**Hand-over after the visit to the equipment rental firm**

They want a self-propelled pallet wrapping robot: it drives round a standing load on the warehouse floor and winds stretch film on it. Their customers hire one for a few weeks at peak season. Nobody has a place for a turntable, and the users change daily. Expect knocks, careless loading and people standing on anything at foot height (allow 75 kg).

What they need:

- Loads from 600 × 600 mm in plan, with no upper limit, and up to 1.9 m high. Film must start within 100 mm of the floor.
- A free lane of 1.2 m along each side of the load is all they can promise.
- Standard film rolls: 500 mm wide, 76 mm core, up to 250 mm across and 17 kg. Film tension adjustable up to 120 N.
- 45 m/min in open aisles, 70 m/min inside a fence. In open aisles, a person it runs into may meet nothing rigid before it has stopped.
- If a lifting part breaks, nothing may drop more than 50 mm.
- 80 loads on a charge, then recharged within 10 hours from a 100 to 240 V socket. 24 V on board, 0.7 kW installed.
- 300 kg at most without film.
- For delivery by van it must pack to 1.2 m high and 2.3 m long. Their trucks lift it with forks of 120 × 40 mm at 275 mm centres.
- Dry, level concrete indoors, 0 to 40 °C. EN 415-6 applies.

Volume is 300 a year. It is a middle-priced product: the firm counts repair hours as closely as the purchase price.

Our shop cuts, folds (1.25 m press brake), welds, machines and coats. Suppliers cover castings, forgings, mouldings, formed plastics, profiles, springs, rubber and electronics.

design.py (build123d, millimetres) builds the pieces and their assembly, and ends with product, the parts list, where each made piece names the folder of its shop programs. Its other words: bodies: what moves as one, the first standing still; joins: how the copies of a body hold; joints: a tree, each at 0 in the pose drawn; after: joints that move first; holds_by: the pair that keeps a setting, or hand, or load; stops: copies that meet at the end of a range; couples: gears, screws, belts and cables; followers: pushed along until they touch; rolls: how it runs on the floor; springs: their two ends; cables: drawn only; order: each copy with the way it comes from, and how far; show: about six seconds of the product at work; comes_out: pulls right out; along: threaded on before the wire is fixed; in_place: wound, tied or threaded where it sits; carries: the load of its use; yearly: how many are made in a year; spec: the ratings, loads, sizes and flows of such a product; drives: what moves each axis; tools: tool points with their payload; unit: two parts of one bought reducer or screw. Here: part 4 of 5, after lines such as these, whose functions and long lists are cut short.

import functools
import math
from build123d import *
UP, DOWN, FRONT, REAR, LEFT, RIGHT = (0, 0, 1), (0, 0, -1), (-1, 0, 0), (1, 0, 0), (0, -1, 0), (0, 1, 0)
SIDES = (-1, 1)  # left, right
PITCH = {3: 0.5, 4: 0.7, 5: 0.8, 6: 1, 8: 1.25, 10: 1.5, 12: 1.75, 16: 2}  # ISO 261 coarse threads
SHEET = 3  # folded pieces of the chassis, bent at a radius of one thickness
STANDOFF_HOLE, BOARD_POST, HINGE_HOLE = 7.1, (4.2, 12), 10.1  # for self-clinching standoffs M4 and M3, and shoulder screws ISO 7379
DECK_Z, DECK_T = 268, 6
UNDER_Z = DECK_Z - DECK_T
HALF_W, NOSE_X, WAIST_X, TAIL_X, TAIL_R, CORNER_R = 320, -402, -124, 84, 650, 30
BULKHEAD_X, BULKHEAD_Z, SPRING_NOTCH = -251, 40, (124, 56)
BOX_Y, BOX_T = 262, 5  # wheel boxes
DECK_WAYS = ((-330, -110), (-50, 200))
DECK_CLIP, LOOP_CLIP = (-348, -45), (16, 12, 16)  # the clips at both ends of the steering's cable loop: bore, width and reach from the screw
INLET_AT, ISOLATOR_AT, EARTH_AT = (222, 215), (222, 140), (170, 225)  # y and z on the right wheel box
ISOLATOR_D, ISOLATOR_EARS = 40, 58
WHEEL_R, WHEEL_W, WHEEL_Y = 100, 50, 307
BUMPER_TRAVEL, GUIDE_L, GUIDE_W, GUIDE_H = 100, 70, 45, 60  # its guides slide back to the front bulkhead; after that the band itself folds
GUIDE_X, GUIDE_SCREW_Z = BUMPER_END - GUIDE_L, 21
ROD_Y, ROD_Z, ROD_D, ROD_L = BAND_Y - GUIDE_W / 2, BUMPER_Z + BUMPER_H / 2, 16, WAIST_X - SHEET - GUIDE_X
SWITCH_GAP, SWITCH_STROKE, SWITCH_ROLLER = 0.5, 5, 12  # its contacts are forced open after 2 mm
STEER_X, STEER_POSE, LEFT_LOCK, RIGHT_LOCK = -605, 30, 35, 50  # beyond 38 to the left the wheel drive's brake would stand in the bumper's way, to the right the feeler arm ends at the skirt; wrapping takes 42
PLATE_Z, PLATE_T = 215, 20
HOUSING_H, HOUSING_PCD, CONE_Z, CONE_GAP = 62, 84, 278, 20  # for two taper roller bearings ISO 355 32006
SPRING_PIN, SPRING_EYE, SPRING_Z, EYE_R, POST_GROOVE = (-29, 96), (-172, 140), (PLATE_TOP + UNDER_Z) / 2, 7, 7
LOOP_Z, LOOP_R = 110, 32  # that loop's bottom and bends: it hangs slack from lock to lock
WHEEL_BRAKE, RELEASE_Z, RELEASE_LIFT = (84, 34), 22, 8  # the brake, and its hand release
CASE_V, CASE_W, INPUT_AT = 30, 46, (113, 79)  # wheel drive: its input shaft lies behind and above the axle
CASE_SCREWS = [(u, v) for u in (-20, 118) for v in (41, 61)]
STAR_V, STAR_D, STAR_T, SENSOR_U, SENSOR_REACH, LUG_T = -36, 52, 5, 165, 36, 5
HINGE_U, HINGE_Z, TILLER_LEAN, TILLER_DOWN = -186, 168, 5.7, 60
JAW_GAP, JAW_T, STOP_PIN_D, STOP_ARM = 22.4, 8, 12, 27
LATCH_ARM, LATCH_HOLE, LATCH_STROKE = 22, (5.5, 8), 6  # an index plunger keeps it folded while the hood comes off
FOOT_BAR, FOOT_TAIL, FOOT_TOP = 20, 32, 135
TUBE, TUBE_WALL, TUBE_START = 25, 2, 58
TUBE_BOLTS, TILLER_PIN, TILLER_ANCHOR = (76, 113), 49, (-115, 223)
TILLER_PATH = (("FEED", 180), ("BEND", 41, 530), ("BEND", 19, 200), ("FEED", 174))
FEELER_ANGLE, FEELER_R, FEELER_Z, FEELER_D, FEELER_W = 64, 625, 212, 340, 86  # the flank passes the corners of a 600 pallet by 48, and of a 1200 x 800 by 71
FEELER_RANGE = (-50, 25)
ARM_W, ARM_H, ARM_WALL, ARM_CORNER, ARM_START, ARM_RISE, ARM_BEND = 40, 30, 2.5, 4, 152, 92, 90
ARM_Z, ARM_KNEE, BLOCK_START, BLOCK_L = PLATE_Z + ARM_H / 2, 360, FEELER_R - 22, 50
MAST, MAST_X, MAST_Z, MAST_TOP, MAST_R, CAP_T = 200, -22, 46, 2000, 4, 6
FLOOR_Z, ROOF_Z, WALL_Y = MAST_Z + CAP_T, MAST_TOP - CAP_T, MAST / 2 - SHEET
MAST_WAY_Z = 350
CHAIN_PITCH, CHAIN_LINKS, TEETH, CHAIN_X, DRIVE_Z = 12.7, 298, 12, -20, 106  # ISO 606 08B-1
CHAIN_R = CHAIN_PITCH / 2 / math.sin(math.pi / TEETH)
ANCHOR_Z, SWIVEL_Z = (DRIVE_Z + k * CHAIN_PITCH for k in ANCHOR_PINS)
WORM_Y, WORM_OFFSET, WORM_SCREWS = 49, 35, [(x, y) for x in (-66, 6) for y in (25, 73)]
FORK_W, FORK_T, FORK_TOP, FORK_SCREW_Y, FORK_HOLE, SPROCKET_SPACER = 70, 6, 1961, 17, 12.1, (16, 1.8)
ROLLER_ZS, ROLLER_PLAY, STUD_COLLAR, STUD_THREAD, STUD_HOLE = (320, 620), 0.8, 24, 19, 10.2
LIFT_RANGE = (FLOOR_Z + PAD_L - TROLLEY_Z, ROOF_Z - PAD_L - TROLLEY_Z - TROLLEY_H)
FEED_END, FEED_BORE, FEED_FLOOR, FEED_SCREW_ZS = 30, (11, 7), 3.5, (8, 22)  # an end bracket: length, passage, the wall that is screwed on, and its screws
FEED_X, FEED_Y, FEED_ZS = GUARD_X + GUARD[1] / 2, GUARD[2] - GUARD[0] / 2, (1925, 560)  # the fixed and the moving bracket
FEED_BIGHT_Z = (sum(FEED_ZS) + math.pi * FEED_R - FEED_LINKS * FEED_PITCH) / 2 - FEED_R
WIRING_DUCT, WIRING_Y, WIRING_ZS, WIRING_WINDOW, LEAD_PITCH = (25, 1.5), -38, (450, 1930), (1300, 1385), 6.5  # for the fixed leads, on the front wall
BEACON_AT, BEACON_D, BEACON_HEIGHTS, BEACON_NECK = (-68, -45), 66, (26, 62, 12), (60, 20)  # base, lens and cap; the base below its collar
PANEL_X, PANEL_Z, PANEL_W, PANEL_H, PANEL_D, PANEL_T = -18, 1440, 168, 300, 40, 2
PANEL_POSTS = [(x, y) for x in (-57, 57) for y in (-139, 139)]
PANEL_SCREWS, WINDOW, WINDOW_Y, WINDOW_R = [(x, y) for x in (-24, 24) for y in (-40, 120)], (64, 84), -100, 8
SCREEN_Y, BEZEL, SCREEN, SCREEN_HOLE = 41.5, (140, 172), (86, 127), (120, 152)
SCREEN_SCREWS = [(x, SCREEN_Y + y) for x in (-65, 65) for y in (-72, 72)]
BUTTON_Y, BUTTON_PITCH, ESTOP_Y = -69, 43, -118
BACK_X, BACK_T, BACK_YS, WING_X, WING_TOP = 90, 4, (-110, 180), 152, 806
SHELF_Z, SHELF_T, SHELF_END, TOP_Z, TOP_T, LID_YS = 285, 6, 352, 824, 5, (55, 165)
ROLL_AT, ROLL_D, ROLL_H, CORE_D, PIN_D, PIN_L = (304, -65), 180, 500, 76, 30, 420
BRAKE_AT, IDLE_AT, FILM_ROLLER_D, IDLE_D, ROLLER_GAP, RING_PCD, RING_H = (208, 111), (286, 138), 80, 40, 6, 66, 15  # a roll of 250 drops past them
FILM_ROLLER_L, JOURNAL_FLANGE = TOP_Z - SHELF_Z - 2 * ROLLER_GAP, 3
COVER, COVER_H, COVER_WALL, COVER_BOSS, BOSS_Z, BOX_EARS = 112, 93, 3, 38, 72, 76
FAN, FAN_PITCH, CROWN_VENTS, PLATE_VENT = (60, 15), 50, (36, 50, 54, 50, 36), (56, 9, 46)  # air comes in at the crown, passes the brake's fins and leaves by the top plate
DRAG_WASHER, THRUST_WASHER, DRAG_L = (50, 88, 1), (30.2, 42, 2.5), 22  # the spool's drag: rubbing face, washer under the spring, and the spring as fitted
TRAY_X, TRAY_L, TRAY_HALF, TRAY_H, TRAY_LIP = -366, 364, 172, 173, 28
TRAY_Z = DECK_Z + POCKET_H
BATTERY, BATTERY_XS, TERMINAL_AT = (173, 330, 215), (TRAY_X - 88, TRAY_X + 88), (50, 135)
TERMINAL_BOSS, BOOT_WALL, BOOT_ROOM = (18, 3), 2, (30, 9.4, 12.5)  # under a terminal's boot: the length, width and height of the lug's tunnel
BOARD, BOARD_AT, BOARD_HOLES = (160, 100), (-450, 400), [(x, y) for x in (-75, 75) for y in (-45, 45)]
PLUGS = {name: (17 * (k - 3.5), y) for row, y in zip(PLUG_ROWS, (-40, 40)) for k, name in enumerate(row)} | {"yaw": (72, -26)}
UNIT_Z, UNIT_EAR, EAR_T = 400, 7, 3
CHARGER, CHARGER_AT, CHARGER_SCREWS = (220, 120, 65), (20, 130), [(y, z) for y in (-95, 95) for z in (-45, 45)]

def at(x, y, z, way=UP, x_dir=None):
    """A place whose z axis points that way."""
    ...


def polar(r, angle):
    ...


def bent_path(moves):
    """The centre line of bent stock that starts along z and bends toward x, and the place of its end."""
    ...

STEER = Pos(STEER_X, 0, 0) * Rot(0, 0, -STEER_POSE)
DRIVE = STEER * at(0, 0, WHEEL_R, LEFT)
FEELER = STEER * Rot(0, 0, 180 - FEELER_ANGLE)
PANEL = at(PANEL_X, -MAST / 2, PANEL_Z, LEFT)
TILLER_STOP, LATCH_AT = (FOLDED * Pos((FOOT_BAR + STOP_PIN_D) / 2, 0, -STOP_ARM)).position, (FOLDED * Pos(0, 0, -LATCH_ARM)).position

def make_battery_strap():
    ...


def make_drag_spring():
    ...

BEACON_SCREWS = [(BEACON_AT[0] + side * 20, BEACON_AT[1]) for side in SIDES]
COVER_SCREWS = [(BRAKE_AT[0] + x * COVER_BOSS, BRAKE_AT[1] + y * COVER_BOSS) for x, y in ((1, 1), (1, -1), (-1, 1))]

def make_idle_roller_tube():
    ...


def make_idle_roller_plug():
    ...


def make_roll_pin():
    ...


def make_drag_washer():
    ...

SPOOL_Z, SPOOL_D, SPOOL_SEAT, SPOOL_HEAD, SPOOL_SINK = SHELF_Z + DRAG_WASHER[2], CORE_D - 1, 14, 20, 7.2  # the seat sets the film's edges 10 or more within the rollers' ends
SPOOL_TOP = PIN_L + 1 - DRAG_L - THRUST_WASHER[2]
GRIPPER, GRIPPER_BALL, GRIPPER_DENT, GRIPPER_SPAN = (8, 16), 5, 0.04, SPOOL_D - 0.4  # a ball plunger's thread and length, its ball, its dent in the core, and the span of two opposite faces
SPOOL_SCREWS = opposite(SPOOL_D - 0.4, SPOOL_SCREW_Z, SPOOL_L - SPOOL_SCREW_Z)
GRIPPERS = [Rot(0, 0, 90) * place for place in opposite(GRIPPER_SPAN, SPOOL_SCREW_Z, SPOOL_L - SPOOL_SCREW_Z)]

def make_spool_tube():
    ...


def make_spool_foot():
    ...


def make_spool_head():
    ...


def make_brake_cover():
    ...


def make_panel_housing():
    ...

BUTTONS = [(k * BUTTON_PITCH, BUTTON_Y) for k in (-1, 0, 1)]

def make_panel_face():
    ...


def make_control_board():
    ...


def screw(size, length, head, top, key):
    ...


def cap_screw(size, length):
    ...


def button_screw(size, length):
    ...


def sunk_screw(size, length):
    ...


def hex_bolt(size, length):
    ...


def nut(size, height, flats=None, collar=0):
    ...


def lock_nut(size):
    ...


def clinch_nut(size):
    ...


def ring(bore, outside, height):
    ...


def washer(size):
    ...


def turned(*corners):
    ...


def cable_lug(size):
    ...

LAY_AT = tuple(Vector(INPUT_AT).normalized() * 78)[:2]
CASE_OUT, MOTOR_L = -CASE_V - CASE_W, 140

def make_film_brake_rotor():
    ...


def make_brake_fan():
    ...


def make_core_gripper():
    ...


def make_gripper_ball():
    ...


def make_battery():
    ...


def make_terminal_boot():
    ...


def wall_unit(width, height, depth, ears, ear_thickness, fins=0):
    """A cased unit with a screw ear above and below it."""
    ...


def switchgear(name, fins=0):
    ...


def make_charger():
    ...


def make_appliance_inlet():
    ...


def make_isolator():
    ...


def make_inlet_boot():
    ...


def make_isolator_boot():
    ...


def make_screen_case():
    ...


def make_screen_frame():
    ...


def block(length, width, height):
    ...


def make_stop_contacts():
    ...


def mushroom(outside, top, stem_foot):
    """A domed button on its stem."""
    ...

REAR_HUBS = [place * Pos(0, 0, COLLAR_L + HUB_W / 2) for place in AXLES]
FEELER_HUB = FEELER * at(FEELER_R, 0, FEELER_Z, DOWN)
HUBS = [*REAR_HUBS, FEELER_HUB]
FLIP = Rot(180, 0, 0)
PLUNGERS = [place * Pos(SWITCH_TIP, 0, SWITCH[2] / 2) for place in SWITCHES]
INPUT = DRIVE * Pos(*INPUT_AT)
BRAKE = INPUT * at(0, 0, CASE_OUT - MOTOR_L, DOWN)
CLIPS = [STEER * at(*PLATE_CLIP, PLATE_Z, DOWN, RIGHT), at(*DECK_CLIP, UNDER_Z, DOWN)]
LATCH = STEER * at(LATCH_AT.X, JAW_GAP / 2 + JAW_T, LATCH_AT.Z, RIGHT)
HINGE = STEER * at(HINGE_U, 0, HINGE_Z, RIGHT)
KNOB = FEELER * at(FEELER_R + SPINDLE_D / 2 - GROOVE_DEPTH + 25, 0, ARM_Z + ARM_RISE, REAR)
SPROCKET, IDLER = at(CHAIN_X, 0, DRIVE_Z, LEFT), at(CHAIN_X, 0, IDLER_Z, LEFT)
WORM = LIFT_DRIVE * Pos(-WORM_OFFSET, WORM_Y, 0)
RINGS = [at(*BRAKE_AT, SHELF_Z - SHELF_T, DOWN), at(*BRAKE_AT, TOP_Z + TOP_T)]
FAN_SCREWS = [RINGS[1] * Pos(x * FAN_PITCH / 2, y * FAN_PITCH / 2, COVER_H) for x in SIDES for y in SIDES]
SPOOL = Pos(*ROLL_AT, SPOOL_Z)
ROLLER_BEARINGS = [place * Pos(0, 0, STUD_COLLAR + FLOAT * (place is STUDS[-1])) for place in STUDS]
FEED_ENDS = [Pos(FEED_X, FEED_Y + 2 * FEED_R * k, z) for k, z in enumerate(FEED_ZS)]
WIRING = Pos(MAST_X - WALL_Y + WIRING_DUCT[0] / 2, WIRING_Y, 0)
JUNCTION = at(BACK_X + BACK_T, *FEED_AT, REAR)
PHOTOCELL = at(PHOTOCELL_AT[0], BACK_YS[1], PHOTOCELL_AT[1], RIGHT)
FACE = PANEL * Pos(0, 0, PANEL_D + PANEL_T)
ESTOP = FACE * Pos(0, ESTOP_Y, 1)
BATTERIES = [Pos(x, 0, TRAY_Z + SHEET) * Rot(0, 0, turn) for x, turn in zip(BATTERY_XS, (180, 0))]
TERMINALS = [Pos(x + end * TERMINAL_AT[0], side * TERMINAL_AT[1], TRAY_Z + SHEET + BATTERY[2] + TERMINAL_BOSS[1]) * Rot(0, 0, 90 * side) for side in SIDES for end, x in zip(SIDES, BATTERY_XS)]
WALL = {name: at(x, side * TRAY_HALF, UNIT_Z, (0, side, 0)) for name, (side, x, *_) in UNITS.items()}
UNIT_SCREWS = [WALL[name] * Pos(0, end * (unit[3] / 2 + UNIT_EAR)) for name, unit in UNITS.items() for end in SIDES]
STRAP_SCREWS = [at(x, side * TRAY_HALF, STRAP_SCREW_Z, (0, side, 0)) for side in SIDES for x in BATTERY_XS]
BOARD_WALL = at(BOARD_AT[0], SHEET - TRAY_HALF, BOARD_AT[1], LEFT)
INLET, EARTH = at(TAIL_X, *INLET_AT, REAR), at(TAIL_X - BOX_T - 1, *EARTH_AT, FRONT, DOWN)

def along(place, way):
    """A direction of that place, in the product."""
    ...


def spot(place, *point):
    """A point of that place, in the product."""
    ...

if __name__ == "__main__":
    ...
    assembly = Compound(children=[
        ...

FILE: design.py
        RINGS[1] * Pos(0, 0, RING_H) * make_film_brake_rotor(),  # Film brake rotor-1
        *[RINGS[1] * Pos(*polar(RING_PCD / 2, 120 * k), RING_H + 44) * cap_screw(5, 65) for k in range(3)],  # Brake screw
        RINGS[1] * make_brake_cover(),  # Brake cover-1
        RINGS[1] * Pos(0, 0, COVER_H - COVER_WALL) * make_brake_fan(),  # Brake fan-1
        *[place * sunk_screw(3, 25) for place in FAN_SCREWS],  # Fan screw
        *[place * FLIP * Pos(0, 0, COVER_WALL + FAN[1]) * nut(3, 2.4) for place in FAN_SCREWS],  # Fan nut
        *[at(x, y, TOP_Z, DOWN) * screw(4.2, 90, [(4.2, 0), (8, 0), (8, 3.4, 1.4)], 3.4, 2.5) for x, y in COVER_SCREWS],  # Cover screw
        Pos(*IDLE_AT, SHELF_Z + ROLLER_GAP + JOURNAL_FLANGE) * make_idle_roller_tube(),  # Idle roller tube-1
        *[place * Pos(0, 0, ROLLER_GAP - STUD_COLLAR) * make_idle_roller_plug() for place in ROLLER_BEARINGS[4:]],  # Idle roller plug
        Pos(*ROLL_AT, SHELF_Z) * make_drag_washer(),  # Drag washer-1
        SPOOL * make_roll_pin(),  # Roll pin-1
        at(*ROLL_AT, SHELF_Z - SHELF_T, DOWN) * washer(12),  # Pin washer-1
        at(*ROLL_AT, SHELF_Z - SHELF_T - 2.5, DOWN) * hex_bolt(12, 30),  # Pin bolt-1
        SPOOL * make_spool_foot(),  # Spool foot-1
        SPOOL * Pos(0, 0, SPOOL_SEAT) * make_spool_tube(),  # Spool tube-1
        SPOOL * Pos(0, 0, SPOOL_TOP - SPOOL_HEAD) * make_spool_head(),  # Spool head-1
        SPOOL * Pos(0, 0, SPOOL_TOP) * ring(*THRUST_WASHER),  # Thrust washer-1
        SPOOL * Pos(0, 0, SPOOL_TOP + THRUST_WASHER[2]) * make_drag_spring(),  # Drag spring-1
        *[SPOOL * Pos(0, 0, SPOOL_SEAT) * place * make_core_gripper() for place in GRIPPERS],  # Core gripper
        *[SPOOL * Pos(0, 0, SPOOL_SEAT) * place * make_gripper_ball() for place in GRIPPERS],  # Core gripper ball
        *[SPOOL * Pos(0, 0, SPOOL_SEAT) * place * sunk_screw(3, 12) for place in SPOOL_SCREWS],  # Spool screw
        SPOOL * Pos(0, 0, SPOOL_SEAT) * ring(CORE_D, 90, ROLL_H + 6),  # Film core-1
        SPOOL * Pos(0, 0, SPOOL_SEAT) * turned((90, 1), (ROLL_D, 1, 2), (ROLL_D, ROLL_H + 1, 2), (90, ROLL_H + 1)),  # Film roll-1
        JUNCTION * wall_unit(56, 60, 32, BOX_EARS, 4),  # Junction box-1
        *[JUNCTION * Pos(0, end * BOX_EARS / 2, 4) * cap_screw(4, 8) for end in SIDES],  # Junction screw
        PHOTOCELL * turned((0, -45), (18, -45, 1), (18, 8), (0, 8)),  # Photocell-1
        *[PHOTOCELL * place * nut(18, 4, 24) for place in (Pos(0, 0, 0), FLIP * Pos(0, 0, BACK_T))],  # Photocell nut

        PANEL * make_panel_housing(),  # Panel housing-1
        *[PANEL * Pos(x, y) * ring(4, STANDOFF_HOLE, PANEL_D) for x, y in PANEL_POSTS],  # Panel standoff
        *[PANEL * Pos(x, y, PANEL_T) * cap_screw(5, 12) for x, y in PANEL_SCREWS],  # Panel screw
        *[PANEL * at(x, y, -SHEET, DOWN) * lock_nut(5) for x, y in PANEL_SCREWS],  # Panel nut
        PANEL * Pos(0, 0, PANEL_D) * make_panel_face(),  # Panel face-1
        *[FACE * Pos(x, y) * button_screw(4, 10) for x, y in PANEL_POSTS],  # Face screw
        FACE * Pos(0, SCREEN_Y) * make_screen_case(),  # Touch screen case-1
        FACE * Pos(0, SCREEN_Y, 6) * make_screen_frame(),  # Touch screen frame-1
        FACE * Pos(0, SCREEN_Y, 5) * block(*SCREEN, 0.8),  # Touch screen glass-1
        *[FACE * at(x, y, -PANEL_T, DOWN) * cap_screw(3, 6) for x, y in SCREEN_SCREWS],  # Screen screw
        *[FACE * Pos(x, y) * turned((0, -30), (17, -30), (17, -16), (19, -16), (19, 0), (22, 0), (22, 2, 0.8), (14.7, 2), (14.7, -3), (0, -3)) for x, y in BUTTONS],  # Push button body
        *[FACE * Pos(x, y) * turned((0, -0.5), (14.5, -0.5), (14.5, 3, 0.5), (0, 3)) for x, y in BUTTONS[::2]],  # Green button
        FACE * Pos(*BUTTONS[1]) * turned((0, -0.5), (14.5, -0.5), (14.5, 3, 0.5), (0, 3)),  # Black button-1
        *[FACE * at(x, y, -PANEL_T, DOWN) * nut(19, 3, 22) for x, y in BUTTONS],  # Push button nut
        FACE * Pos(0, ESTOP_Y) * ring(22.3, 56, 1),  # Stop legend-1
        ESTOP * turned((0, -13), (22, -13), (22, 0), (29.5, 0), (29.5, 11, 1), (18.3, 11), (18.3, 5), (0, 5)),  # Stop button body-1
        ESTOP * mushroom(40, 35, 10),  # Stop button head-1
        ESTOP * FLIP * Pos(0, 0, PANEL_T + 1) * ring(22, 29, 6),  # Stop button nut-1
        ESTOP * Pos(0, 0, -13) * make_stop_contacts(),  # Stop button contacts-1

        *[place * make_battery() for place in BATTERIES],  # Battery
        *[Pos(x, 0, TRAY_Z + SHEET + BATTERY[2]) * make_battery_strap() for x in BATTERY_XS],  # Battery strap
        *[place * Pos(0, 0, SHEET) * button_screw(5, 8) for place in STRAP_SCREWS],  # Strap screw
        *[place * FLIP * Pos(0, 0, SHEET) * clinch_nut(5) for place in STRAP_SCREWS],  # Strap nut
        *[place * cable_lug(8) for place in TERMINALS],  # Battery lug
        *[place * Pos(0, 0, 2) * hex_bolt(8, 12) for place in TERMINALS],  # Terminal bolt
        *[place * Pos(0, 0, -TERMINAL_BOSS[1]) * make_terminal_boot() for place in TERMINALS[::3]],  # Plus boot
        *[place * Pos(0, 0, -TERMINAL_BOSS[1]) * make_terminal_boot() for place in TERMINALS[1:3]],  # Minus boot
        WALL["Safety relay"] * switchgear("Safety relay"),  # Safety relay-1
        WALL["Yaw sensor"] * switchgear("Yaw sensor"),  # Yaw sensor-1
        WALL["Traction driver"] * switchgear("Traction driver", 9),  # Traction driver-1
        WALL["Lift driver"] * switchgear("Lift driver", 7),  # Lift driver-1
        WALL["Branch fuses"] * switchgear("Branch fuses"),  # Branch fuses-1
        WALL["Contactor"] * switchgear("Contactor"),  # Contactor-1
        WALL["Main fuse"] * switchgear("Main fuse"),  # Main fuse-1
        *[place * Pos(0, 0, EAR_T) * cap_screw(4, 8) for place in UNIT_SCREWS],  # Unit screw
        *[place * FLIP * Pos(0, 0, SHEET) * clinch_nut(4) for place in UNIT_SCREWS],  # Unit nut
        *[BOARD_WALL * Pos(x, y) * ring(3, *BOARD_POST) for x, y in BOARD_HOLES],  # Board standoff
        BOARD_WALL * Pos(0, 0, BOARD_POST[1]) * make_control_board(),  # Control board-1
        *[BOARD_WALL * Pos(x, y, BOARD_POST[1] + 1.6) * cap_screw(3, 6) for x, y in BOARD_HOLES],  # Board screw
        at(BULKHEAD_X + SHEET, *CHARGER_AT, REAR) * make_charger(),  # Charger-1
        *[at(BULKHEAD_X, CHARGER_AT[0] + y, CHARGER_AT[1] + z, FRONT) * button_screw(5, 12) for y, z in CHARGER_SCREWS],  # Charger screw
        INLET * make_appliance_inlet(),  # Mains inlet-1
        INLET * make_inlet_boot(),  # Inlet boot-1
        *[INLET * Pos(side * 20, 0, 3) * sunk_screw(3, 10) for side in SIDES],  # Inlet screw
        at(TAIL_X - BOX_T, *EARTH_AT, FRONT) * washer(5),  # Earth washer-1
        EARTH * cable_lug(5),  # Earth lug-1
        EARTH * Pos(0, 0, 1.25) * hex_bolt(5, 8),  # Earth screw-1
        at(TAIL_X, *ISOLATOR_AT, REAR) * make_isolator(),  # Isolator-1
        at(TAIL_X, *ISOLATOR_AT, REAR) * make_isolator_boot(),  # Isolator boot-1
        *[at(TAIL_X, *ISOLATOR_AT, REAR) * Pos(0, end * ISOLATOR_EARS / 2, 4) * button_screw(4, 10) for end in SIDES],  # Isolator screw
    ])


def copies(name, *numbers):
    """The copies of a piece: those numbered, or with one number the first so many."""
    return [f"{name}-{k}" for k in (numbers if len(numbers) > 1 else range(1, numbers[0] + 1))]


def first(*names):
    return [f"{name}-1" for name in names]


def made(material, finish, *names, **more):
    return {name: {"folder": name.lower().replace(" ", "_").replace("-", "_"), "material": material, "finish": finish, **more} for name in names}


def bought(what, material, finish, grams=None, *threads, **more):
    return {"bought": what, "material": material, "finish": finish, **({"grams": grams} if grams else {}), **({"threads": list(threads)} if threads else {}), **more}


def thread(size, place, depth, male=False, pitch=None):
    return {"male": male, "d": size, "pitch": pitch or PITCH[size], "from": spot(place), "to": spot(place, 0, 0, -depth)}


def hinge(name, on, place, way=UP, **more):
    return {"name": name, "type": "hinge", "on": on, "moves": name, "at": spot(place), "axis": along(place, way), **more}


def joined(how, base, *others):
    return [[other, base, how] for other in others]


def put(names, way=None, travel=60, place=None):
    step = {"put": [names] if isinstance(names, str) else names}
    return step if way is None else {**step, "from": along(place, way) if place else list(way), "travel": travel}


def both_sides(names, travel=60, inward=False):
    """Two steps for copies of which the first half is on the left."""
    return [put(half, (0, -side if inward else side, 0), travel) for side, half in zip(SIDES, (names[:len(names) // 2], names[len(names) // 2:]))]


def group(name, *steps):
    return {"group": name, "steps": list(steps)}


def cable(d, colour, *corners, radius=None):
    """A cable through corners that are rounded, as a rule to three and a half diameters. A corner is a point of the frame, or (body, point)."""
    corners = [(c[0], Vector(c[1])) if isinstance(c[0], str) else ("frame", Vector(c)) for c in corners]
    ways = [(b[1] - a[1]).normalized() for a, b in zip(corners, corners[1:])]
    through = [(*corners[0], ways[0])]
    for (body, corner), before, after in zip(corners[1:], ways, ways[1:]):
        lead = (radius or 3.5 * d) * math.tan(math.radians(before.get_angle(after)) / 2)
        through += [(body, corner - before * lead, before), (body, corner + after * lead, after)] if lead > 0.2 else [(body, corner, after)]
    through.append((*corners[-1], ways[-1]))
    return {"d": d, "finish": f"{colour} rubber", "through": [[body, [round(v, 2) for v in point], [round(v, 4) for v in way]] for body, point, way in through]}


def spliced(*lengths):
    """Lengths of one cable, with a free loop from each to the next."""
    return {**lengths[0], "through": [point for length in lengths for point in length["through"]]}


def on(body, place, *points):
    return [(body, spot(place, *point)) for point in points]


def plug(name, k):
    """The last two corners of a cable that comes along lane k, left of the battery tray, to the board."""
    return [spot(BOARD_WALL, *PLUGS[name], z) for z in (lane(k) + SHEET - TRAY_HALF, BOARD_POST[1] + 2)]


def lane(k):
    return 222 + 6 * k


def mast_way(k):
    """From inside the mast through place k of its grommet, and across to lane k."""
    y, z = polar(11, 40 * k + 50)
    return [(-92, y, MAST_WAY_Z + z), (-150 - 3 * k, y, MAST_WAY_Z + z), (-150 - 3 * k, -lane(k), MAST_WAY_Z + z)]


def in_duct(k, z):
    """Place k of the wiring duct, at a height."""
    return spot(WIRING, LEAD_PITCH * (k % 3 - 1), LEAD_PITCH * (k // 3 - 1), z)


def down_mast(k, top):
    """Down the wiring duct, and out."""
    return [in_duct(k, top), in_duct(k, WIRING_ZS[0] - 20), *mast_way(k)]


def from_panel(k, x, y):
    """In through the window behind the panel, along the mast's left wall, and down."""
    return [spot(PANEL, x, y, -20), (in_duct(k, 0)[0], 20 - MAST / 2, PANEL_Z + y), *down_mast(k, PANEL_Z + y)]


def feed_chain(y):
    """From the energy chain's fixed end down, through its bight and up to its moving end, so far from the faces by which they are screwed on."""
    (fixed, moving), depth = FEED_ENDS, [FEED_BIGHT_Z - z for z in FEED_ZS]
    return [*on("frame", fixed, (0, y, 0)), *on("lift", fixed, (0, y, depth[0])), *on("lift", moving, (0, y, depth[1]), (0, y, 0))]


def deck_way(k, y_out=None):
    """Up through place k of the front deck grommet, and out between the fork pockets, to lane k or to the right."""
    x, y = (centre + offset for centre, offset in zip(DECK_WAYS[0], polar(11, 50 * k)))
    return [(x, y, 232), (x, y, 290), (x, y_out or -lane(k), 290), (x, y_out or -lane(k), 338)]


def under_tray(x, k):
    """Across the machine between the fork pockets, from the right to lane k."""
    return [(x, 195, 300), (x, -lane(k), 300), (x, -lane(k), 340)]


def steering_loop(d, colour, eye, before, after):
    """A cable from the steering through the clip on its plate, in a hanging loop to the clip under the deck, and on. Eye is its place in both clips."""
    x, z = LOOP_CLIP[2] + eye[0], LOOP_CLIP[0] / 2 + 2.2 + eye[1]
    out, low = 16 + LOOP_R - eye[1], LOOP_Z + 2 * eye[0] + eye[1]  # the cables hang side by side
    return spliced(cable(d, colour, *on("steering", STEER, *before), *on("steering", CLIPS[0], (x, -6 - 3.1 * d, z), (x, 6, z)), radius=3.1 * d),
                   cable(d, colour, *on("steering", CLIPS[0], (x, 12, z), (x, out, z), (x, out, PLATE_Z - low)), *on("frame", CLIPS[1], (x, -out, UNDER_Z - low), (x, -out, z), (x, -12, z)), radius=LOOP_R),
                   cable(d, colour, *on("frame", CLIPS[1], (x, -6, z), (x, 16, z)), *after, radius=3.1 * d))


def in_tiller(count=14):
    """Down the middle of the tiller's tube as far as its straight foot."""
    path = bent_path(TILLER_PATH)[0]
    return [(path @ (1 - k / count)) + Vector(0, 0, TUBE_START) for k in range(count - 2)]


STEEL, CUTTING_STEEL, ALLOY, ACETAL = "mild steel S235", "free-cutting steel 11SMnPb30", "aluminium 6061-T6", "acetal (POM)"
GREY, BLACK, ZINC = "#cfccc4 paint", "#1b1b1d paint", "zinc steel"
WHEEL_DRIVE = "wheel drive: 24 V 450 W 3200 rpm DC motor, 25:1 two-stage helical gearbox, 5 N m 24 V spring brake with hand release, IP54"
GEARMOTOR = "lift gearmotor: 24 V 200 W 2600 rpm DC motor, 80:1 worm gearbox, 1 N m 24 V spring brake, Hall encoder"
REAR_WHEEL, DRIVE_WHEEL = "wheel 200 x 50, rubber on a polyamide centre, 200 kg, seats for 6204", "drive wheel 200 x 50, polyurethane on aluminium, bore 20 with keyway"
FEELER_WHEEL, TAPER_BEARING = "puncture-proof wheel 340 x 86, foamed polyurethane, seats for 6204", "taper roller bearing 32006, 30 x 55 x 17"
SCREEN_UNIT, BEACON, FILM = "touch screen 5.7 inch, 24 V 6 W, RS-485", "LED beacon 24 V 3 W, amber, 66 mm", "stretch film roll 500 mm, 23 micron, on a 76 mm core"
PUSH_BUTTON, DRIVE_BUTTON = "sealed push button, 19 mm barrel, momentary, 1 NO, 5 A", "push button 22 mm, momentary, 1 NO, 3 A"
STOP_BUTTON, LIMIT_SWITCH = "emergency stop mushroom 40 mm for a 22 mm hole, latching, 2 NC, 3 A", "compact safety limit switch with a roller plunger, 2 NC with positive opening, 3 A, IP67"
INDEX_PLUNGER, BALL_PLUNGER = "index plunger M10 x 1, pin 5, with a rest position", "ball plunger M8 x 16, ball 5, stroke 1.5, heavy spring 36 to 60 N, with a locking patch"
FILM_BRAKE, TOP_SPROCKET = "finned magnetic powder brake 6 N m, 24 V 0.8 A, hollow shaft 15", "idler sprocket 08B-1, 12 teeth, with ball bearing, bore 12"
PROXIMITY, PHOTO_SENSOR = "inductive sensor M12 x 1, 4 mm, 24 V PNP", "diffuse photocell M18 x 1, 1 m, 24 V PNP"
STANDARD = {
    "ISO7380 M4x10": ["Head screw", "Face screw", "Isolator screw"], "ISO7380 M5x8": ["Strap screw", "Clip screw"], "ISO7380 M5x12": ["Hood screw", "Charger screw", "Guard screw"], "ISO7380 M5x20": ["Ring screw"],
    "ISO7380 M6x8": ["Guide screw"], "ISO7380 M6x12": ["Lift buffer screw"], "ISO7380 M6x20": ["Top screw", "Cam screw"], "ISO7380 M6x25": ["Band screw"],
    "ISO7380 M8x16": ["Rod screw"], "ISO7380 M10x16": ["Cap screw", "Deck buffer bolt"], "ISO7380 M10x20": ["Axle screw"],
    "ISO4762 M3x6": ["Screen screw", "Board screw", "Moving end screw"], "ISO4762 M4x8": ["Junction screw", "Unit screw"], "ISO4762 M4x16": ["Pawl post"], "ISO4762 M4x20": ["Switch screw"], "ISO4762 M4x25": ["Trolley post"],
    "ISO4762 M5x12": ["Star screw", "Panel screw"], "ISO4762 M5x16": ["Beacon screw"], "ISO4762 M5x65": ["Brake screw"],
    "ISO4762 M6x12": ["Carriage screw"], "ISO4762 M6x16": ["Gearmotor screw"], "ISO4762 M6x40": ["Tiller screw"],
    "ISO4762 M8x16": ["Pawl stop"], "ISO4762 M8x20": ["Wheel screw"], "ISO4762 M8x25": ["Drive screw"], "ISO4762 M8x30": ["Arm screw"],
    "ISO10642 M3x6": ["Fixed end screw"], "ISO10642 M3x10": ["Inlet screw"], "ISO10642 M3x12": ["Spool screw"], "ISO10642 M3x25": ["Fan screw"], "ISO10642 M6x16": ["Housing screw"], "TAPPING 4.2x90": ["Cover screw"], "ISO4026 M6x6": ["Sprocket set screw"],
    "ISO4017 M5x8": ["Earth screw"], "ISO4017 M6x45": ["Tension bolt"], "ISO4017 M8x12": ["Terminal bolt"], "ISO4017 M8x30": ["Spring anchor bolt"],
    "ISO4017 M8x40": ["Plate buffer bolt", "Tiller spring bolt"], "ISO4017 M10x25": ["Mast bolt"], "ISO4017 M12x30": ["Pin bolt"],
    "ISO4032 M3": ["Fan nut"], "ISO4032 M4": ["Post lock nut"], "ISO4032 M6": ["Tension nut"], "ISO4032 M8": ["Eye nut", "Spring bolt nut", "Pawl nut"],
    "ISO7040 M5": ["Panel nut"], "ISO7040 M6": ["Tiller nut", "Top nut"], "ISO7040 M8": ["Hinge nut"], "ISO7040 M10": ["Stud nut", "Sprocket axle nut"], "ISO7040 M16": ["Axle nut"],
    "ISO7089 M5": ["Hood washer", "Beacon washer"], "ISO7089 M6": ["Tiller washer"], "ISO7089 M8": ["Hinge nut washer"], "ISO7089 M10": ["Mast washer", "Post washer"],
    "ISO7089 M12": ["Pin washer"], "ISO7089 M16": ["Axle washer"],
    "BEARING 6204": ["Hub bearing inner", "Hub bearing outer"], "BEARING 6001": ["Roller bearing inner", "Roller bearing outer"], "BEARING 6202": ["Journal bearing inner", "Journal bearing outer"],
    "STANDOFF M3x12": ["Board standoff"], "STANDOFF M4x40": ["Panel standoff"], "STANDOFF M4x44": ["Head standoff"], "GLAND M16": ["Shelf gland", "Brake gland"],
    "CLINCH M4": ["Unit nut"], "CLINCH M5": ["Strap nut"], "CLINCH M6": ["Carriage nut"],
}
PLATED = ("Face screw", "Guide screw", "Hood screw", "Axle screw", "Tiller screw", "Cap screw")
LAY_RATIO, WORM_RATIO = -5, 80
LIFT_PER_DEGREE = TEETH * CHAIN_PITCH / 360
KNOB_LOOSE, KNOB_OUT = 180, 17 * 360
BUTTON_CAPS = {"start button": "Green button-1", "reset button": "Black button-1", "power button": "Green button-2"}
WHEEL_UNIT = first("Drive gear case", "Drive output shaft", "Drive layshaft", "Traction rotor", "Traction motor", "Traction brake", "Brake release")


def hub_steps(k, *wheel):
    """A wheel with its two bearings and their spacer; k counts left, right and feeler."""
    bearing = lambda n: [f"Hub bearing inner-{n}", f"Hub bearing outer-{n}"]
    return [put(list(wheel)), put(bearing(2 * k - 1), DOWN, 30, HUBS[k - 1]), put(f"Bearing spacer-{k}", UP, 60, HUBS[k - 1]), put(bearing(2 * k), UP, 30, HUBS[k - 1])]


def hub_fastening(k):
    return [put(f"{name}-{k}", UP, 40, HUBS[k - 1]) for name in ("Axle cap", "Axle screw")]


def roller_bearing(k):
    return [f"Roller bearing inner-{k}", f"Roller bearing outer-{k}"]


product = {
    "name": "Self-propelled pallet wrapping robot",
    "yearly": 300,
    "pieces": {
        **made(STEEL, GREY, "Deck", threads=[thread(5, Pos(*DECK_CLIP, DECK_T), DECK_T)]),
        **made(STEEL, GREY, "Left skirt", "Right skirt", "Front bulkhead", "Rear bulkhead", "Left wheel box", "Right wheel box", "Anti-tip foot", "Mast cheek", "Front fork pocket",
               "Rear fork pocket", "Deck rib", "Hood lug", "Stop post", "Battery tray", "Battery strap", "Steering plate", "Sensor bracket", "Tiller stop pin",
               "Tiller tube", "Tiller grip", "Tiller head", "Tiller head cover", "Feeler arm", "Feeler leg", "Feeler block", "Mast", "Mast rail", "Mast pad", "Mast boss",
               "Arrester rack", "Mast floor", "Mast cap", "Guard lug", "Panel housing"),
        **made("aluminium 6063-T6", GREY, "Chain guard"),
        **made(STEEL, GREY, "Tiller cheek", threads=[thread(8, Pos(*TILLER_ANCHOR, JAW_T), JAW_T)]),
        **made(STEEL, GREY, "Latch cheek", threads=[thread(8, Pos(*TILLER_ANCHOR, JAW_T), JAW_T), thread(10, Pos(LATCH_AT.X, LATCH_AT.Z, JAW_T), JAW_T, pitch=1)]),
        **made("steel C45", GREY, "Tiller foot", threads=[thread(8, at(0, FOOT_BAR / 2, TILLER_PIN, RIGHT), FOOT_BAR)]),
        **made("structural steel S355", GREY, "Steering shaft", "Feeler flange"),
        **made(STEEL, BLACK, "Left bumper bracket", "Right bumper bracket", "Trolley", "Chain anchor", "Carriage back", "Feed lug", "Carriage top"),
        **made("structural steel S355", BLACK, "Roll shelf"),
        **made(STEEL, ZINC, "Bearing spacer", "Buffer sleeve", "Pulse star", "Tension fork", "Sprocket spacer", "Roll pin"),
        **made("stainless steel 304", "stainless steel", "Lock shim", "Pivot shim", "Drag washer"),
        **made("steel C45", ZINC, "Stub axle", "Steering housing", "Feeler spindle", "Roller stud"),
        **made("steel C45", "blackened steel", "Arrester pawl", "Chain swivel"),
        **made(CUTTING_STEEL, ZINC, "Axle cap"),
        **made("hardened shaft steel", "ground steel", "Bumper rod"),
        **made("spring steel", "phosphated steel", "Bumper spring", "Steering spring", "Tiller spring", "Pawl spring", "Drag spring"),
        **made(ALLOY, "aluminium", "Brake roller tube", "Lower journal", "Upper journal", "Bearing ring", "Idle roller tube", "Idle roller plug", "Spool tube"),
        **made("aluminium 5052-H32", "#27367f paint", "Panel face"),
        **made(ACETAL, "black plastic", "Bumper guide", "Bumper cam", "Spool foot", "Spool head"),
        **made(ACETAL, "white plastic", "Guide roller"),
        **made("rubber NBR", "black rubber", "Brake roller sleeve"),
        **made("ABS", "#f58a07 plastic", "Hood"),
        **made("PP", "#17171a plastic", "Bumper band"),
        **made("ABS", "#3d3f45 plastic", "Brake cover"),
        **made("FR4", "green plastic", "Control board"),
        **made("structural steel S355", GREY, "Buffer post"),
        **{name: {"bought": size, **({"finish": ZINC} if name in PLATED else {})} for size, names in STANDARD.items() for name in names},
        "Deck grommet": bought("rubber grommet for a 40 mm hole, 40 x 32, 6 mm panel", "rubber", "black rubber"),
        "Wall grommet": bought("rubber grommet for a 40 mm hole, 40 x 32, 3 mm panel", "rubber", "black rubber"),
        "Tiller grommet": bought("rubber grommet for a 14 mm hole, 14 x 8, 2 mm panel", "rubber", "black rubber"),
        "Guard grommet": bought("rubber grommet for a 14 mm hole, 14 x 8, 2.5 mm panel", "rubber", "black rubber"),
        "Energy chain bracket": bought("energy chain 16 x 12.5, pitch 13, bend radius 38, 133 links, between two end brackets with strain relief and M3 inserts", "pa6", "black plastic", None,
                                       *[thread(3, at(0, 0, z, LEFT), FEED_FLOOR) for z in FEED_SCREW_ZS]),
        "Wiring duct": bought("slotted wiring duct 25 x 25 with lid, self-adhesive, cut to 1480", "PVC", "grey plastic"),
        "Rear tyre": bought(REAR_WHEEL, "rubber", "black rubber", 680),
        "Rear wheel centre": bought(REAR_WHEEL, "pa6", "black plastic", 450),
        "Buffer washer": bought("large or penny washer ISO7093 M8, 24 x 2, zinc steel", "steel", ZINC),
        "Wheel washer": bought("large or penny washer ISO7093 M8, 24 x 2, blackened", "steel", "blackened steel"),
        "Band washer": bought("large or penny washer ISO7093 M6, 18 x 1.6, zinc steel", "steel", ZINC),
        "Star washer": bought("large or penny washer ISO7093 M5, 15 x 1, zinc steel", "steel", ZINC),
        **{name: bought("small washer ISO7092 M10, 18 x 1.6", "steel", ZINC) for name in ("Hinge washer", "Pawl washer")},
        "Guide bush": bought("linear ball bushing LME16LUU, 16 x 26 x 68, sealed", "bearing steel 100Cr6", "ground steel", 115),
        "Bumper switch": bought(LIMIT_SWITCH, "zinc", "dark grey paint", 90),
        "Bumper switch plunger": bought(LIMIT_SWITCH, "steel", "steel", 12),
        "Housing circlip": bought("bore circlip DIN 472 55 x 2", "spring steel", "blackened steel", flexible=True),
        "Roller circlip": bought("shaft circlip DIN 471 12 x 1, groove 11.5 x 1.1", "spring steel", "blackened steel", flexible=True),
        "Steering bearing cup": bought(TAPER_BEARING, "bearing steel 100Cr6", "ground steel", 56),
        "Steering bearing cone": bought(TAPER_BEARING, "bearing steel 100Cr6", "ground steel", 114),
        "Steering seal": bought("rotary shaft seal 40 x 62 x 7, type A, nbr", "rubber", "black rubber"),
        "Steering nut": bought("self-locking slotted nut KM6, M30 x 1.5", "steel", "steel", 43, thread(30, Pos(0, 0, 7), 7, pitch=1.5)),
        "Steering buffer": bought("polyurethane buffer 40 x 27, bore 16, 80 Shore A", "polyurethane", "black rubber"),
        "Tiller pad": bought("rubber stop buffer 20 x 20 with a stud M6 x 18", "rubber", "black rubber", 12, thread(6, Pos(), 18, True)),
        "Lift buffer": bought("rubber stop buffer 20 x 20 with a tapped hole M6", "rubber", "black rubber", 12, thread(6, FLIP, 8)),
        "Eye bolt": bought("eye bolt M8 x 50, eye 8", "steel", ZINC, 28, thread(8, Pos(0, 0, -EYE_R - 3.5), 50, True)),
        "Steering spring post": bought("grooved anchor post for a tension spring, M8 x 14", "steel", ZINC, None, thread(8, Pos(), 14, True)),
        "Cable clip": bought("rubber-lined P-clip DIN 3016, 16 x 12, hole for M5", "steel", ZINC, 7),
        "Tiller socket": bought("panel socket M12 IEC 61076-2-101, 4 poles, 4 A, neck M16 x 1.5", "brass", "nickel", 16, thread(16, Pos(), 10, True, 1.5), thread(12, Pos(0, 0, 14), 10, True, 1)),
        "Tiller plug": bought("angled plug M12 IEC 61076-2-101, 4 poles, 4 A", "pa6", "black plastic", 14, thread(12, Pos(0, 0, 9), 9, pitch=1)),
        "Tiller latch": bought(INDEX_PLUNGER, "steel", ZINC, 12, thread(10, Pos(), JAW_T, True, 1)),
        "Tiller latch pin": bought(INDEX_PLUNGER, "steel", "black plastic", 9),
        "Drive gear case": bought(WHEEL_DRIVE, "aluminium", "#2a2a2c paint", 1900, *[thread(8, at(u, PLATE_Z - WHEEL_R, -v, RIGHT), 17) for u, v in CASE_SCREWS]),
        "Drive output shaft": bought(WHEEL_DRIVE, "steel", "steel", 1500, thread(8, Pos(0, 0, 16.5), 19)),
        "Drive layshaft": bought(WHEEL_DRIVE, "steel", "steel", 750),
        "Traction rotor": bought(WHEEL_DRIVE, "steel", "steel", 2400, thread(5, Pos(0, 0, -STAR_V + STAR_T / 2 - 0.3), 12.7)),
        "Traction motor": bought(WHEEL_DRIVE, "steel", BLACK, 3200),
        "Traction brake": bought(WHEEL_DRIVE, "steel", BLACK, 950),
        "Brake release": bought(WHEEL_DRIVE, "steel", ZINC, 55),
        "Wheel key": bought("parallel key DIN6885 A 6 x 6 x 32, steel C45", "steel C45", "bright steel"),
        "Sprocket key": bought("parallel key DIN6885 A 5 x 5 x 20, steel C45", "steel C45", "bright steel"),
        "Brake key": bought("parallel key DIN6885 A 5 x 5 x 25, steel C45", "steel C45", "bright steel"),
        "Drive wheel hub": bought(DRIVE_WHEEL, "aluminium", "aluminium", 2000),
        "Drive tyre": bought(DRIVE_WHEEL, "polyurethane", "#8a3a2c plastic", 500),
        "Inductive sensor": bought(PROXIMITY, "brass", "nickel", 28, thread(12, Pos(), 44, True, 1)),
        "Sensor nut": bought("hex lock nut M12x1, 17 across flats, 4 high", "brass", "nickel", None, thread(12, Pos(0, 0, 4), 4, pitch=1)),
        "Tiller bush": bought("flanged plain bush 10 x 12 x 9, flange 18, steel-backed with a PTFE lining", "steel", "tin"),
        "Hinge screw": bought("ISO 7379 socket shoulder bolt 10 x 40, thread M8", "steel", "blackened steel", None, thread(8, Pos(0, 0, -40), 13, True)),
        "Pawl screw": bought("ISO 7379 socket shoulder bolt 10 x 10, thread M8", "steel", "blackened steel", None, thread(8, Pos(0, 0, -10), 13, True)),
        "Sprocket axle": bought("ISO 7379 socket shoulder bolt 12 x 70, thread M10", "steel", "blackened steel", None, thread(10, Pos(0, 0, -FORK_W), 16, True)),
        "Drive button body": bought(DRIVE_BUTTON, "pa6", "black plastic", 20, thread(22, Pos(), 14, True, 1.5)),
        "Drive button": bought(DRIVE_BUTTON, "pa6", "black plastic", 3),
        "Drive button nut": bought(DRIVE_BUTTON, "pa6", "grey plastic", 2, thread(22, Pos(0, 0, 6), 6, pitch=1.5)),
        "Star knob": bought("star knob 40, M8x25 stud, DIN 6336", "pa6", "black plastic", 32, thread(8, Pos(), 25, True)),
        "Feeler tyre": bought(FEELER_WHEEL, "polyurethane foam", "#f2cf2e plastic", 1700),
        "Feeler rim": bought(FEELER_WHEEL, "PP", "#c4121f plastic", 450),
        "Worm gear case": bought(GEARMOTOR, "aluminium", "aluminium", 1000, *[thread(6, at(x - CHAIN_X, y, FLOOR_Z - DRIVE_Z, DOWN), 13) for x, y in WORM_SCREWS]),
        "Worm wheel": bought(GEARMOTOR, "bronze", "bronze", 520),
        "Lift rotor": bought(GEARMOTOR, "steel", "steel", 1300),
        "Lift motor": bought(GEARMOTOR, "steel", BLACK, 1700),
        "Lift brake": bought(GEARMOTOR, "steel", BLACK, 400),
        "Lift encoder": bought(GEARMOTOR, "pa6", "black plastic", 35),
        "Drive sprocket": bought("sprocket 08B-1, 12 teeth, bore 16, keyway 5", "steel C45", "steel", None, thread(6, at(16.5, 0, 13, REAR), 6.2)),
        "Lift chain": bought("roller chain 08B-1, simplex, 289 pitches and two connecting links", "steel", "steel", 2600),
        "Top sprocket": bought(TOP_SPROCKET, "steel", "steel"),
        "Top sprocket bearing": bought(TOP_SPROCKET, "steel", "ground steel"),
        "Beacon base": bought(BEACON, "pa6", "black plastic", 80, *[thread(5, at(x - BEACON_AT[0], 0, 0, DOWN), 12) for x, _ in BEACON_SCREWS]),
        "Beacon lens": bought(BEACON, "PC", "#ffb400 plastic", 70),
        "Beacon cap": bought(BEACON, "pa6", "black plastic", 25),
        "Film brake": bought(FILM_BRAKE, "steel", ZINC, 1500),
        "Film brake rotor": bought(FILM_BRAKE, "steel", "steel", 260),

        "Brake fan": bought("axial fan 60 x 60 x 15, 24 V 2 W", "pbt", "black plastic", 45),
        "Thrust washer": bought("support washer DIN 988 30 x 42 x 2.5", "steel", "steel"),
        "Core gripper": bought(BALL_PLUNGER, "steel", "steel", 3.5, thread(GRIPPER[0], Pos(), GRIPPER[1], True)),
        "Core gripper ball": bought(BALL_PLUNGER, "bearing steel 100Cr6", "ground steel"),
        "Film core": bought(FILM, "card", "#b9a382 plastic", 700, prop=True),
        "Film roll": bought(FILM, "LDPE", "#e4dcc4 plastic", 8700, prop=True),
        "Junction box": bought("junction box with a latched 6-pole plug, 24 V 5 A", "ABS", "black plastic", 70),
        "Safety edge": bought("rubber safety edge 15 x 25, self-adhesive, mitred to a closed frame, 2 NC, 24 V 0.5 A", "rubber", "black rubber", 330),
        "Photocell": bought(PHOTO_SENSOR, "pbt", "black plastic", 25, thread(18, Pos(0, 0, 8), 45, True, 1)),
        "Photocell nut": bought(PHOTO_SENSOR, "pbt", "black plastic", 1.5, thread(18, Pos(0, 0, 4), 4, pitch=1)),
        "Touch screen case": bought(SCREEN_UNIT, "ABS", "#55585e plastic", 480, *[thread(3, at(x, y - SCREEN_Y, 0, DOWN), 4.5) for x, y in SCREEN_SCREWS]),
        "Touch screen frame": bought(SCREEN_UNIT, "PET", "#b9bbbf plastic", 10),
        "Touch screen glass": bought(SCREEN_UNIT, "glass", "#eef2f8 plastic", 22),
        "Push button body": bought(PUSH_BUTTON, "stainless steel 304", "stainless steel", 21.6, thread(19, Pos(), 16, True, 1)),
        "Green button": bought(PUSH_BUTTON, "pa6", "#1f8a4c plastic", 1),
        "Black button": bought(PUSH_BUTTON, "pa6", "black plastic", 1),
        "Push button nut": bought(PUSH_BUTTON, "brass", "nickel", 4.2, thread(19, Pos(0, 0, 3), 3, pitch=1)),
        "Stop legend": bought("emergency stop legend disc 56, for a 22 mm hole", "PVC", "#f5c400 plastic"),
        "Stop button body": bought(STOP_BUTTON, "pa6", "black plastic", 14, thread(22, Pos(0, 0, -0.5), 12.5, True, 1.5)),
        "Stop button head": bought(STOP_BUTTON, "pa6", "#e0301e plastic", 14),
        "Stop button nut": bought(STOP_BUTTON, "pa6", "grey plastic", 2, thread(22, Pos(0, 0, 6), 6, pitch=1.5)),
        "Stop button contacts": bought(STOP_BUTTON, "pa6", "grey plastic", 28),
        "Battery": bought("sealed lead-acid battery 12 V 100 Ah, M8 terminals", "lead", "#4a4d52 plastic", 30000, *[thread(8, Pos(TERMINAL_AT[0], side * TERMINAL_AT[1], BATTERY[2] + TERMINAL_BOSS[1]), 13) for side in SIDES]),
        "Battery lug": bought("crimp ring terminal M8, 10 mm2", "copper", "tin"),
        **{f"{pole} boot": bought(f"insulating boot for a battery terminal M8 with a 10 mm2 cable, {colour}", "rubber", f"{colour} rubber") for pole, colour in (("Plus", "red"), ("Minus", "black"))},
        "Safety relay": bought("configurable safety relay 24 V, four two-channel inputs with cross-fault detection, hold-to-run release, four outputs 2 A", "pa6", "yellow plastic", 220),
        "Yaw sensor": bought("yaw rate sensor 9 to 30 V, 20 mA, output 0 to 10 V", "pa6", "black plastic", 35),
        "Traction driver": bought("four-quadrant DC motor driver 24 V, 25 A, 60 A peak, with safe torque off, a block for each direction and a sealed speed limit", "aluminium", "black anodised aluminium", 650),
        "Lift driver": bought("four-quadrant DC motor driver 24 V, 15 A, 30 A peak, with safe torque off and a block for each direction", "aluminium", "black anodised aluminium", 320),
        "Contactor": bought("DC contactor 80 A with a mirror contact, coil 24 V 7 W", "pa6", "dark grey plastic", 380),
        "Main fuse": bought("covered fuse holder with a 60 A strip fuse, 32 V", "pa6", "black plastic", 80),
        "Branch fuses": bought("covered holder with three blade fuses, 30 A, 15 A and 5 A, 32 V", "pa6", "black plastic", 70),
        "Charger": bought("battery charger 100 to 240 V, 24 V 12 A, with drive lock-out contact", "aluminium", "aluminium", 1800, *[thread(5, at(x, y, 0, DOWN), 10) for x, y in CHARGER_SCREWS]),
        "Mains inlet": bought("IEC appliance inlet C14, 10 A, with fuse, screwed, 6.3 mm tabs", "pa6", "black plastic", 18),
        "Isolator": bought("battery isolator 100 A 24 V with removable key, flanged", "pa6", "red plastic", 110),
        "Inlet boot": bought("insulating boot for an inlet C14, with a cord grip", "rubber", "black rubber"),
        "Isolator boot": bought("insulating boot for a battery isolator's studs", "rubber", "black rubber"),
        "Earth washer": bought("serrated lock washer DIN 6798 M5, 10 x 1", "spring steel", ZINC),
        "Earth lug": bought("crimp ring terminal M5, 1.5 mm2", "copper", "tin"),
    },
    "bodies": {
        "frame": first("Deck"),
        **{f"{name} wheel": [f"Rear tyre-{k}", f"Rear wheel centre-{k}", *copies("Hub bearing outer", 2 * k - 1, 2 * k)] for k, name in ((1, "left"), (2, "right"))},
        "bumper": ["Bumper band-1", *copies("Bumper cam", 2), *copies("Bumper guide", 2), *copies("Guide bush", 2), *copies("Cam screw", 4), *copies("Band washer", 8), *copies("Band screw", 8)],
        **{f"plunger {k}": [f"Bumper switch plunger-{k}"] for k in range(1, 5)},
        "steering": [*first("Steering plate", "Steering shaft", "Steering nut", "Steering buffer", "Buffer sleeve", "Buffer washer", "Plate buffer bolt", "Steering spring post", "Drive gear case", "Traction motor",
                            "Traction brake", "Sensor bracket", "Inductive sensor", "Sensor nut", "Tiller stop pin", "Tiller pad", "Hinge washer", "Hinge screw", "Hinge nut washer", "Hinge nut",
                            "Tiller cheek", "Latch cheek", "Tiller latch", "Tiller socket", "Tiller plug", "Cable clip", "Clip screw", "Feeler arm", "Feeler flange", "Feeler leg", "Feeler block"),
                     *copies("Steering bearing cone", 2), *copies("Drive screw", 4), *copies("Spring anchor bolt", 2), *copies("Spring bolt nut", 3, 4), *copies("Arm screw", 3)],
        "traction": first("Drive output shaft", "Wheel key", "Drive wheel hub", "Drive tyre", "Wheel washer", "Wheel screw"),
        "layshaft": first("Drive layshaft"),
        "brake release": first("Brake release"),
        "tiller latch": first("Tiller latch pin"),
        "traction rotor": first("Traction rotor", "Pulse star", "Star washer", "Star screw"),
        "tiller": [*first("Tiller foot", "Tiller tube", "Tiller head", "Tiller head cover", "Tiller grommet"), *copies("Tiller washer", 4),
                   *[copy for name in ("Tiller bush", "Tiller spring bolt", "Spring bolt nut", "Tiller screw", "Tiller nut", "Tiller grip", "Head standoff", "Head screw", "Drive button body",
                                       "Drive button", "Drive button nut") for copy in copies(name, 2)]],
        "feeler knob": first("Star knob"),
        "feeler height": ["Feeler spindle-1", "Bearing spacer-3", "Axle cap-3", "Axle screw-3", *copies("Hub bearing inner", 5, 6)],
        "feeler wheel": [*first("Feeler tyre", "Feeler rim"), *copies("Hub bearing outer", 5, 6)],
        "lift sprocket": first("Worm wheel", "Sprocket key", "Drive sprocket", "Sprocket set screw"),
        "lift rotor": first("Lift rotor"),
        "top sprocket": first("Top sprocket"),
        "lift": [*first("Trolley", "Chain anchor", "Pawl washer", "Pawl screw", "Pawl stop", "Trolley post", "Carriage back", "Feed lug", "Roll shelf", "Safety edge", "Shelf gland", "Carriage top", "Film brake",
                        "Brake cover", "Brake fan", "Roll pin", "Drag washer", "Thrust washer", "Pin washer", "Pin bolt", "Junction box", "Photocell", "Brake gland"), "Axle cap-4", "Axle screw-4", "Post lock nut-2",
                 "Energy chain bracket-2", *copies("Moving end screw", 2),
                 *[copy for name, count in (("Roller stud", 6), ("Stud nut", 6), ("Roller bearing inner", 6), ("Roller circlip", 4), ("Carriage screw", 4), ("Carriage nut", 4), ("Top screw", 3), ("Top nut", 3), ("Pawl nut", 2),
                                            ("Bearing ring", 2), ("Journal bearing outer", 2), ("Ring screw", 3), ("Brake screw", 3), ("Cover screw", 3), ("Fan screw", 4), ("Fan nut", 4), ("Junction screw", 2), ("Photocell nut", 2)) for copy in copies(name, count)]],
        **{f"guide roller {k}": [f"Guide roller-{k}", f"Roller bearing outer-{k}"] for k in range(1, 5)},
        "pawl": first("Arrester pawl", "Chain swivel", "Pawl post", "Post lock nut"),
        "brake roller": [*first("Brake roller tube", "Brake roller sleeve", "Lower journal", "Upper journal", "Brake key", "Film brake rotor"), *copies("Journal bearing inner", 2)],
        "idle roller": ["Idle roller tube-1", *copies("Idle roller plug", 2), *copies("Roller bearing outer", 5, 6)],
        "spool": [*first("Spool foot", "Spool tube", "Spool head", "Film core", "Film roll"), *copies("Spool screw", 4), *copies("Core gripper", 4), *copies("Core gripper ball", 4)],
        "stop button": first("Stop button head"),
        **{name: [cap] for name, cap in BUTTON_CAPS.items()},
    },
    "joins": [
        # MIG fillet and stitch welds, before powder coating
        *joined("weld", "Deck-1", *first("Left skirt", "Right skirt", "Front bulkhead", "Rear bulkhead", "Left wheel box", "Right wheel box", "Front fork pocket", "Rear fork pocket", "Stop post", "Buffer post"),
                *copies("Mast cheek", 2), *copies("Hood lug", 3), *copies("Deck rib", 2)),
        *joined("weld", "Front fork pocket-1", *copies("Deck rib", 2)),
        *joined("weld", "Rear bulkhead-1", *first("Left skirt", "Right skirt", "Left wheel box", "Right wheel box"), *copies("Mast cheek", 2)),
        *joined("weld", "Front bulkhead-1", *first("Left skirt", "Right skirt")),
        *joined("weld", "Left wheel box-1", "Anti-tip foot-1", "Mast cheek-1"), *joined("weld", "Right wheel box-1", "Anti-tip foot-2", "Mast cheek-2"),
        *joined("weld", "Battery tray-1", *first("Front fork pocket", "Rear fork pocket")),
        *joined("weld", "Steering plate-1", "Steering shaft-1", "Sensor bracket-1", "Tiller cheek-1", "Latch cheek-1"), *joined("weld", "Tiller stop pin-1", "Tiller cheek-1", "Latch cheek-1"),
        *joined("weld", "Tiller tube-1", "Tiller head-1", *copies("Tiller grip", 2)), *joined("weld", "Tiller head-1", *copies("Tiller grip", 2)),
        *joined("weld", "Feeler arm-1", "Feeler flange-1", "Feeler leg-1", "Feeler block-1"),
        *joined("weld", "Mast-1", "Mast floor-1", "Arrester rack-1", *copies("Mast rail", 2), *copies("Mast pad", 6), *copies("Mast boss", 8)),
        *joined("weld", "Mast floor-1", "Sensor bracket-2", "Guard lug-1"), *joined("weld", "Mast cap-1", "Sensor bracket-3", "Guard lug-2"),
        *joined("weld", "Trolley-1", "Chain anchor-1"), *joined("weld", "Carriage back-1", "Roll shelf-1", "Feed lug-1"),
        *[[f"Guide bush-{k}", f"Bumper guide-{k}", "press"] for k in (1, 2)],
        *joined("press", "Rear wheel centre-1", *copies("Hub bearing outer", 1, 2)), *joined("press", "Rear wheel centre-2", *copies("Hub bearing outer", 3, 4)),
        *joined("press", "Feeler rim-1", *copies("Hub bearing outer", 5, 6)),
        *joined("press", "Steering housing-1", "Steering seal-1", *copies("Steering bearing cup", 2)), *joined("press", "Tiller foot-1", *copies("Tiller bush", 2)),
        *[[f"Roller bearing outer-{k}", f"Guide roller-{k}", "press"] for k in range(1, 5)], *[[f"Roller bearing outer-{k + 4}", f"Idle roller plug-{k}", "press"] for k in (1, 2)],
        *[[f"Journal bearing inner-{k}", journal_copy, "press"] for k, journal_copy in enumerate(first("Lower journal", "Upper journal"), 1)],
        *joined("press", "Trolley-1", *copies("Carriage nut", 4)),
        *joined("press", "Battery tray-1", *copies("Strap nut", 4), *copies("Unit nut", 14), *copies("Board standoff", 4)),
        *joined("press", "Panel housing-1", *copies("Panel standoff", 4)), *joined("press", "Tiller head-1", *copies("Head standoff", 2)),
        *joined("glue", "Brake roller tube-1", "Lower journal-1", "Upper journal-1", "Brake roller sleeve-1"), *joined("glue", "Brake roller sleeve-1", "Lower journal-1", "Upper journal-1"),
        *joined("glue", "Idle roller tube-1", *copies("Idle roller plug", 2)),
        ["Safety edge-1", "Roll shelf-1", "glue"], ["Wiring duct-1", "Mast-1", "glue"],
        *joined("snap", "Deck-1", *copies("Deck grommet", 2)), *[[f"Wall grommet-{k}", wall, "snap"] for k, wall in enumerate(first("Front bulkhead", "Rear bulkhead", "Mast"), 1)],
        *joined("snap", "Steering housing-1", *copies("Housing circlip", 2)), *[[f"Roller circlip-{k}", f"Roller stud-{k}", "snap"] for k in range(1, 5)],
        ["Tiller grommet-1", "Tiller head-1", "snap"], ["Guard grommet-1", "Chain guard-1", "snap"], ["Film core-1", "Spool foot-1", "rests"],
    ],
    "joints": [
        hinge("left wheel", "frame", REAR_HUBS[0], DOWN), hinge("right wheel", "frame", REAR_HUBS[1]),
        {"name": "bumper", "type": "slide", "on": "frame", "moves": "bumper", "at": [GUIDE_X + GUIDE_L / 2, 0, ROD_Z], "axis": REAR, "range": [0, BUMPER_TRAVEL]},
        *[{"name": f"plunger {k}", "type": "slide", "on": "frame", "moves": f"plunger {k}", "at": spot(place), "axis": along(place, FRONT), "range": [0, SWITCH_STROKE]} for k, place in enumerate(PLUNGERS, 1)],
        hinge("steering", "frame", STEER * Pos(0, 0, CONE_Z + 17 + CONE_GAP / 2), range=[STEER_POSE - RIGHT_LOCK, STEER_POSE + LEFT_LOCK], holds_by="load"),
        hinge("traction", "steering", DRIVE, DOWN), hinge("layshaft", "steering", DRIVE * Pos(*LAY_AT, -CASE_V - CASE_W / 2), DOWN), hinge("traction rotor", "steering", INPUT * Pos(0, 0, CASE_OUT), DOWN),
        hinge("brake release", "steering", BRAKE * Pos(0, 0, RELEASE_Z), RIGHT, range=[0, RELEASE_LIFT], holds_by="hand"),
        hinge("tiller", "steering", HINGE, DOWN, range=[0, TILLER_DOWN]),
        {"name": "tiller latch", "type": "slide", "on": "steering", "moves": "tiller latch", "at": spot(LATCH), "axis": along(LATCH, DOWN), "range": [0, LATCH_STROKE], "after": {"tiller": TILLER_DOWN}},
        {**hinge("feeler knob", "steering", KNOB, range=[0, KNOB_OUT]), "type": "screw", "pitch": PITCH[8], "comes_out": True},
        {"name": "feeler height", "type": "slide", "on": "steering", "moves": "feeler height", "at": spot(FEELER, FEELER_R, 0, ARM_Z + ARM_RISE), "axis": UP, "range": FEELER_RANGE,
         "after": {"feeler knob": KNOB_LOOSE}, "holds_by": ["Star knob-1", "Feeler spindle-1"]},
        hinge("feeler wheel", "feeler height", FEELER_HUB, DOWN),
        # For shipping, with hood and tiller off and its cables unplugged at the board, the mast folds forward about its upper bolts; here it stands bolted to the frame
        {"name": "lift", "type": "slide", "on": "frame", "moves": "lift", "at": [CHAIN_X + CHAIN_R, 0, ANCHOR_Z], "axis": UP, "range": LIFT_RANGE},
        hinge("lift sprocket", "frame", SPROCKET), hinge("top sprocket", "frame", IDLER), hinge("lift rotor", "frame", WORM),
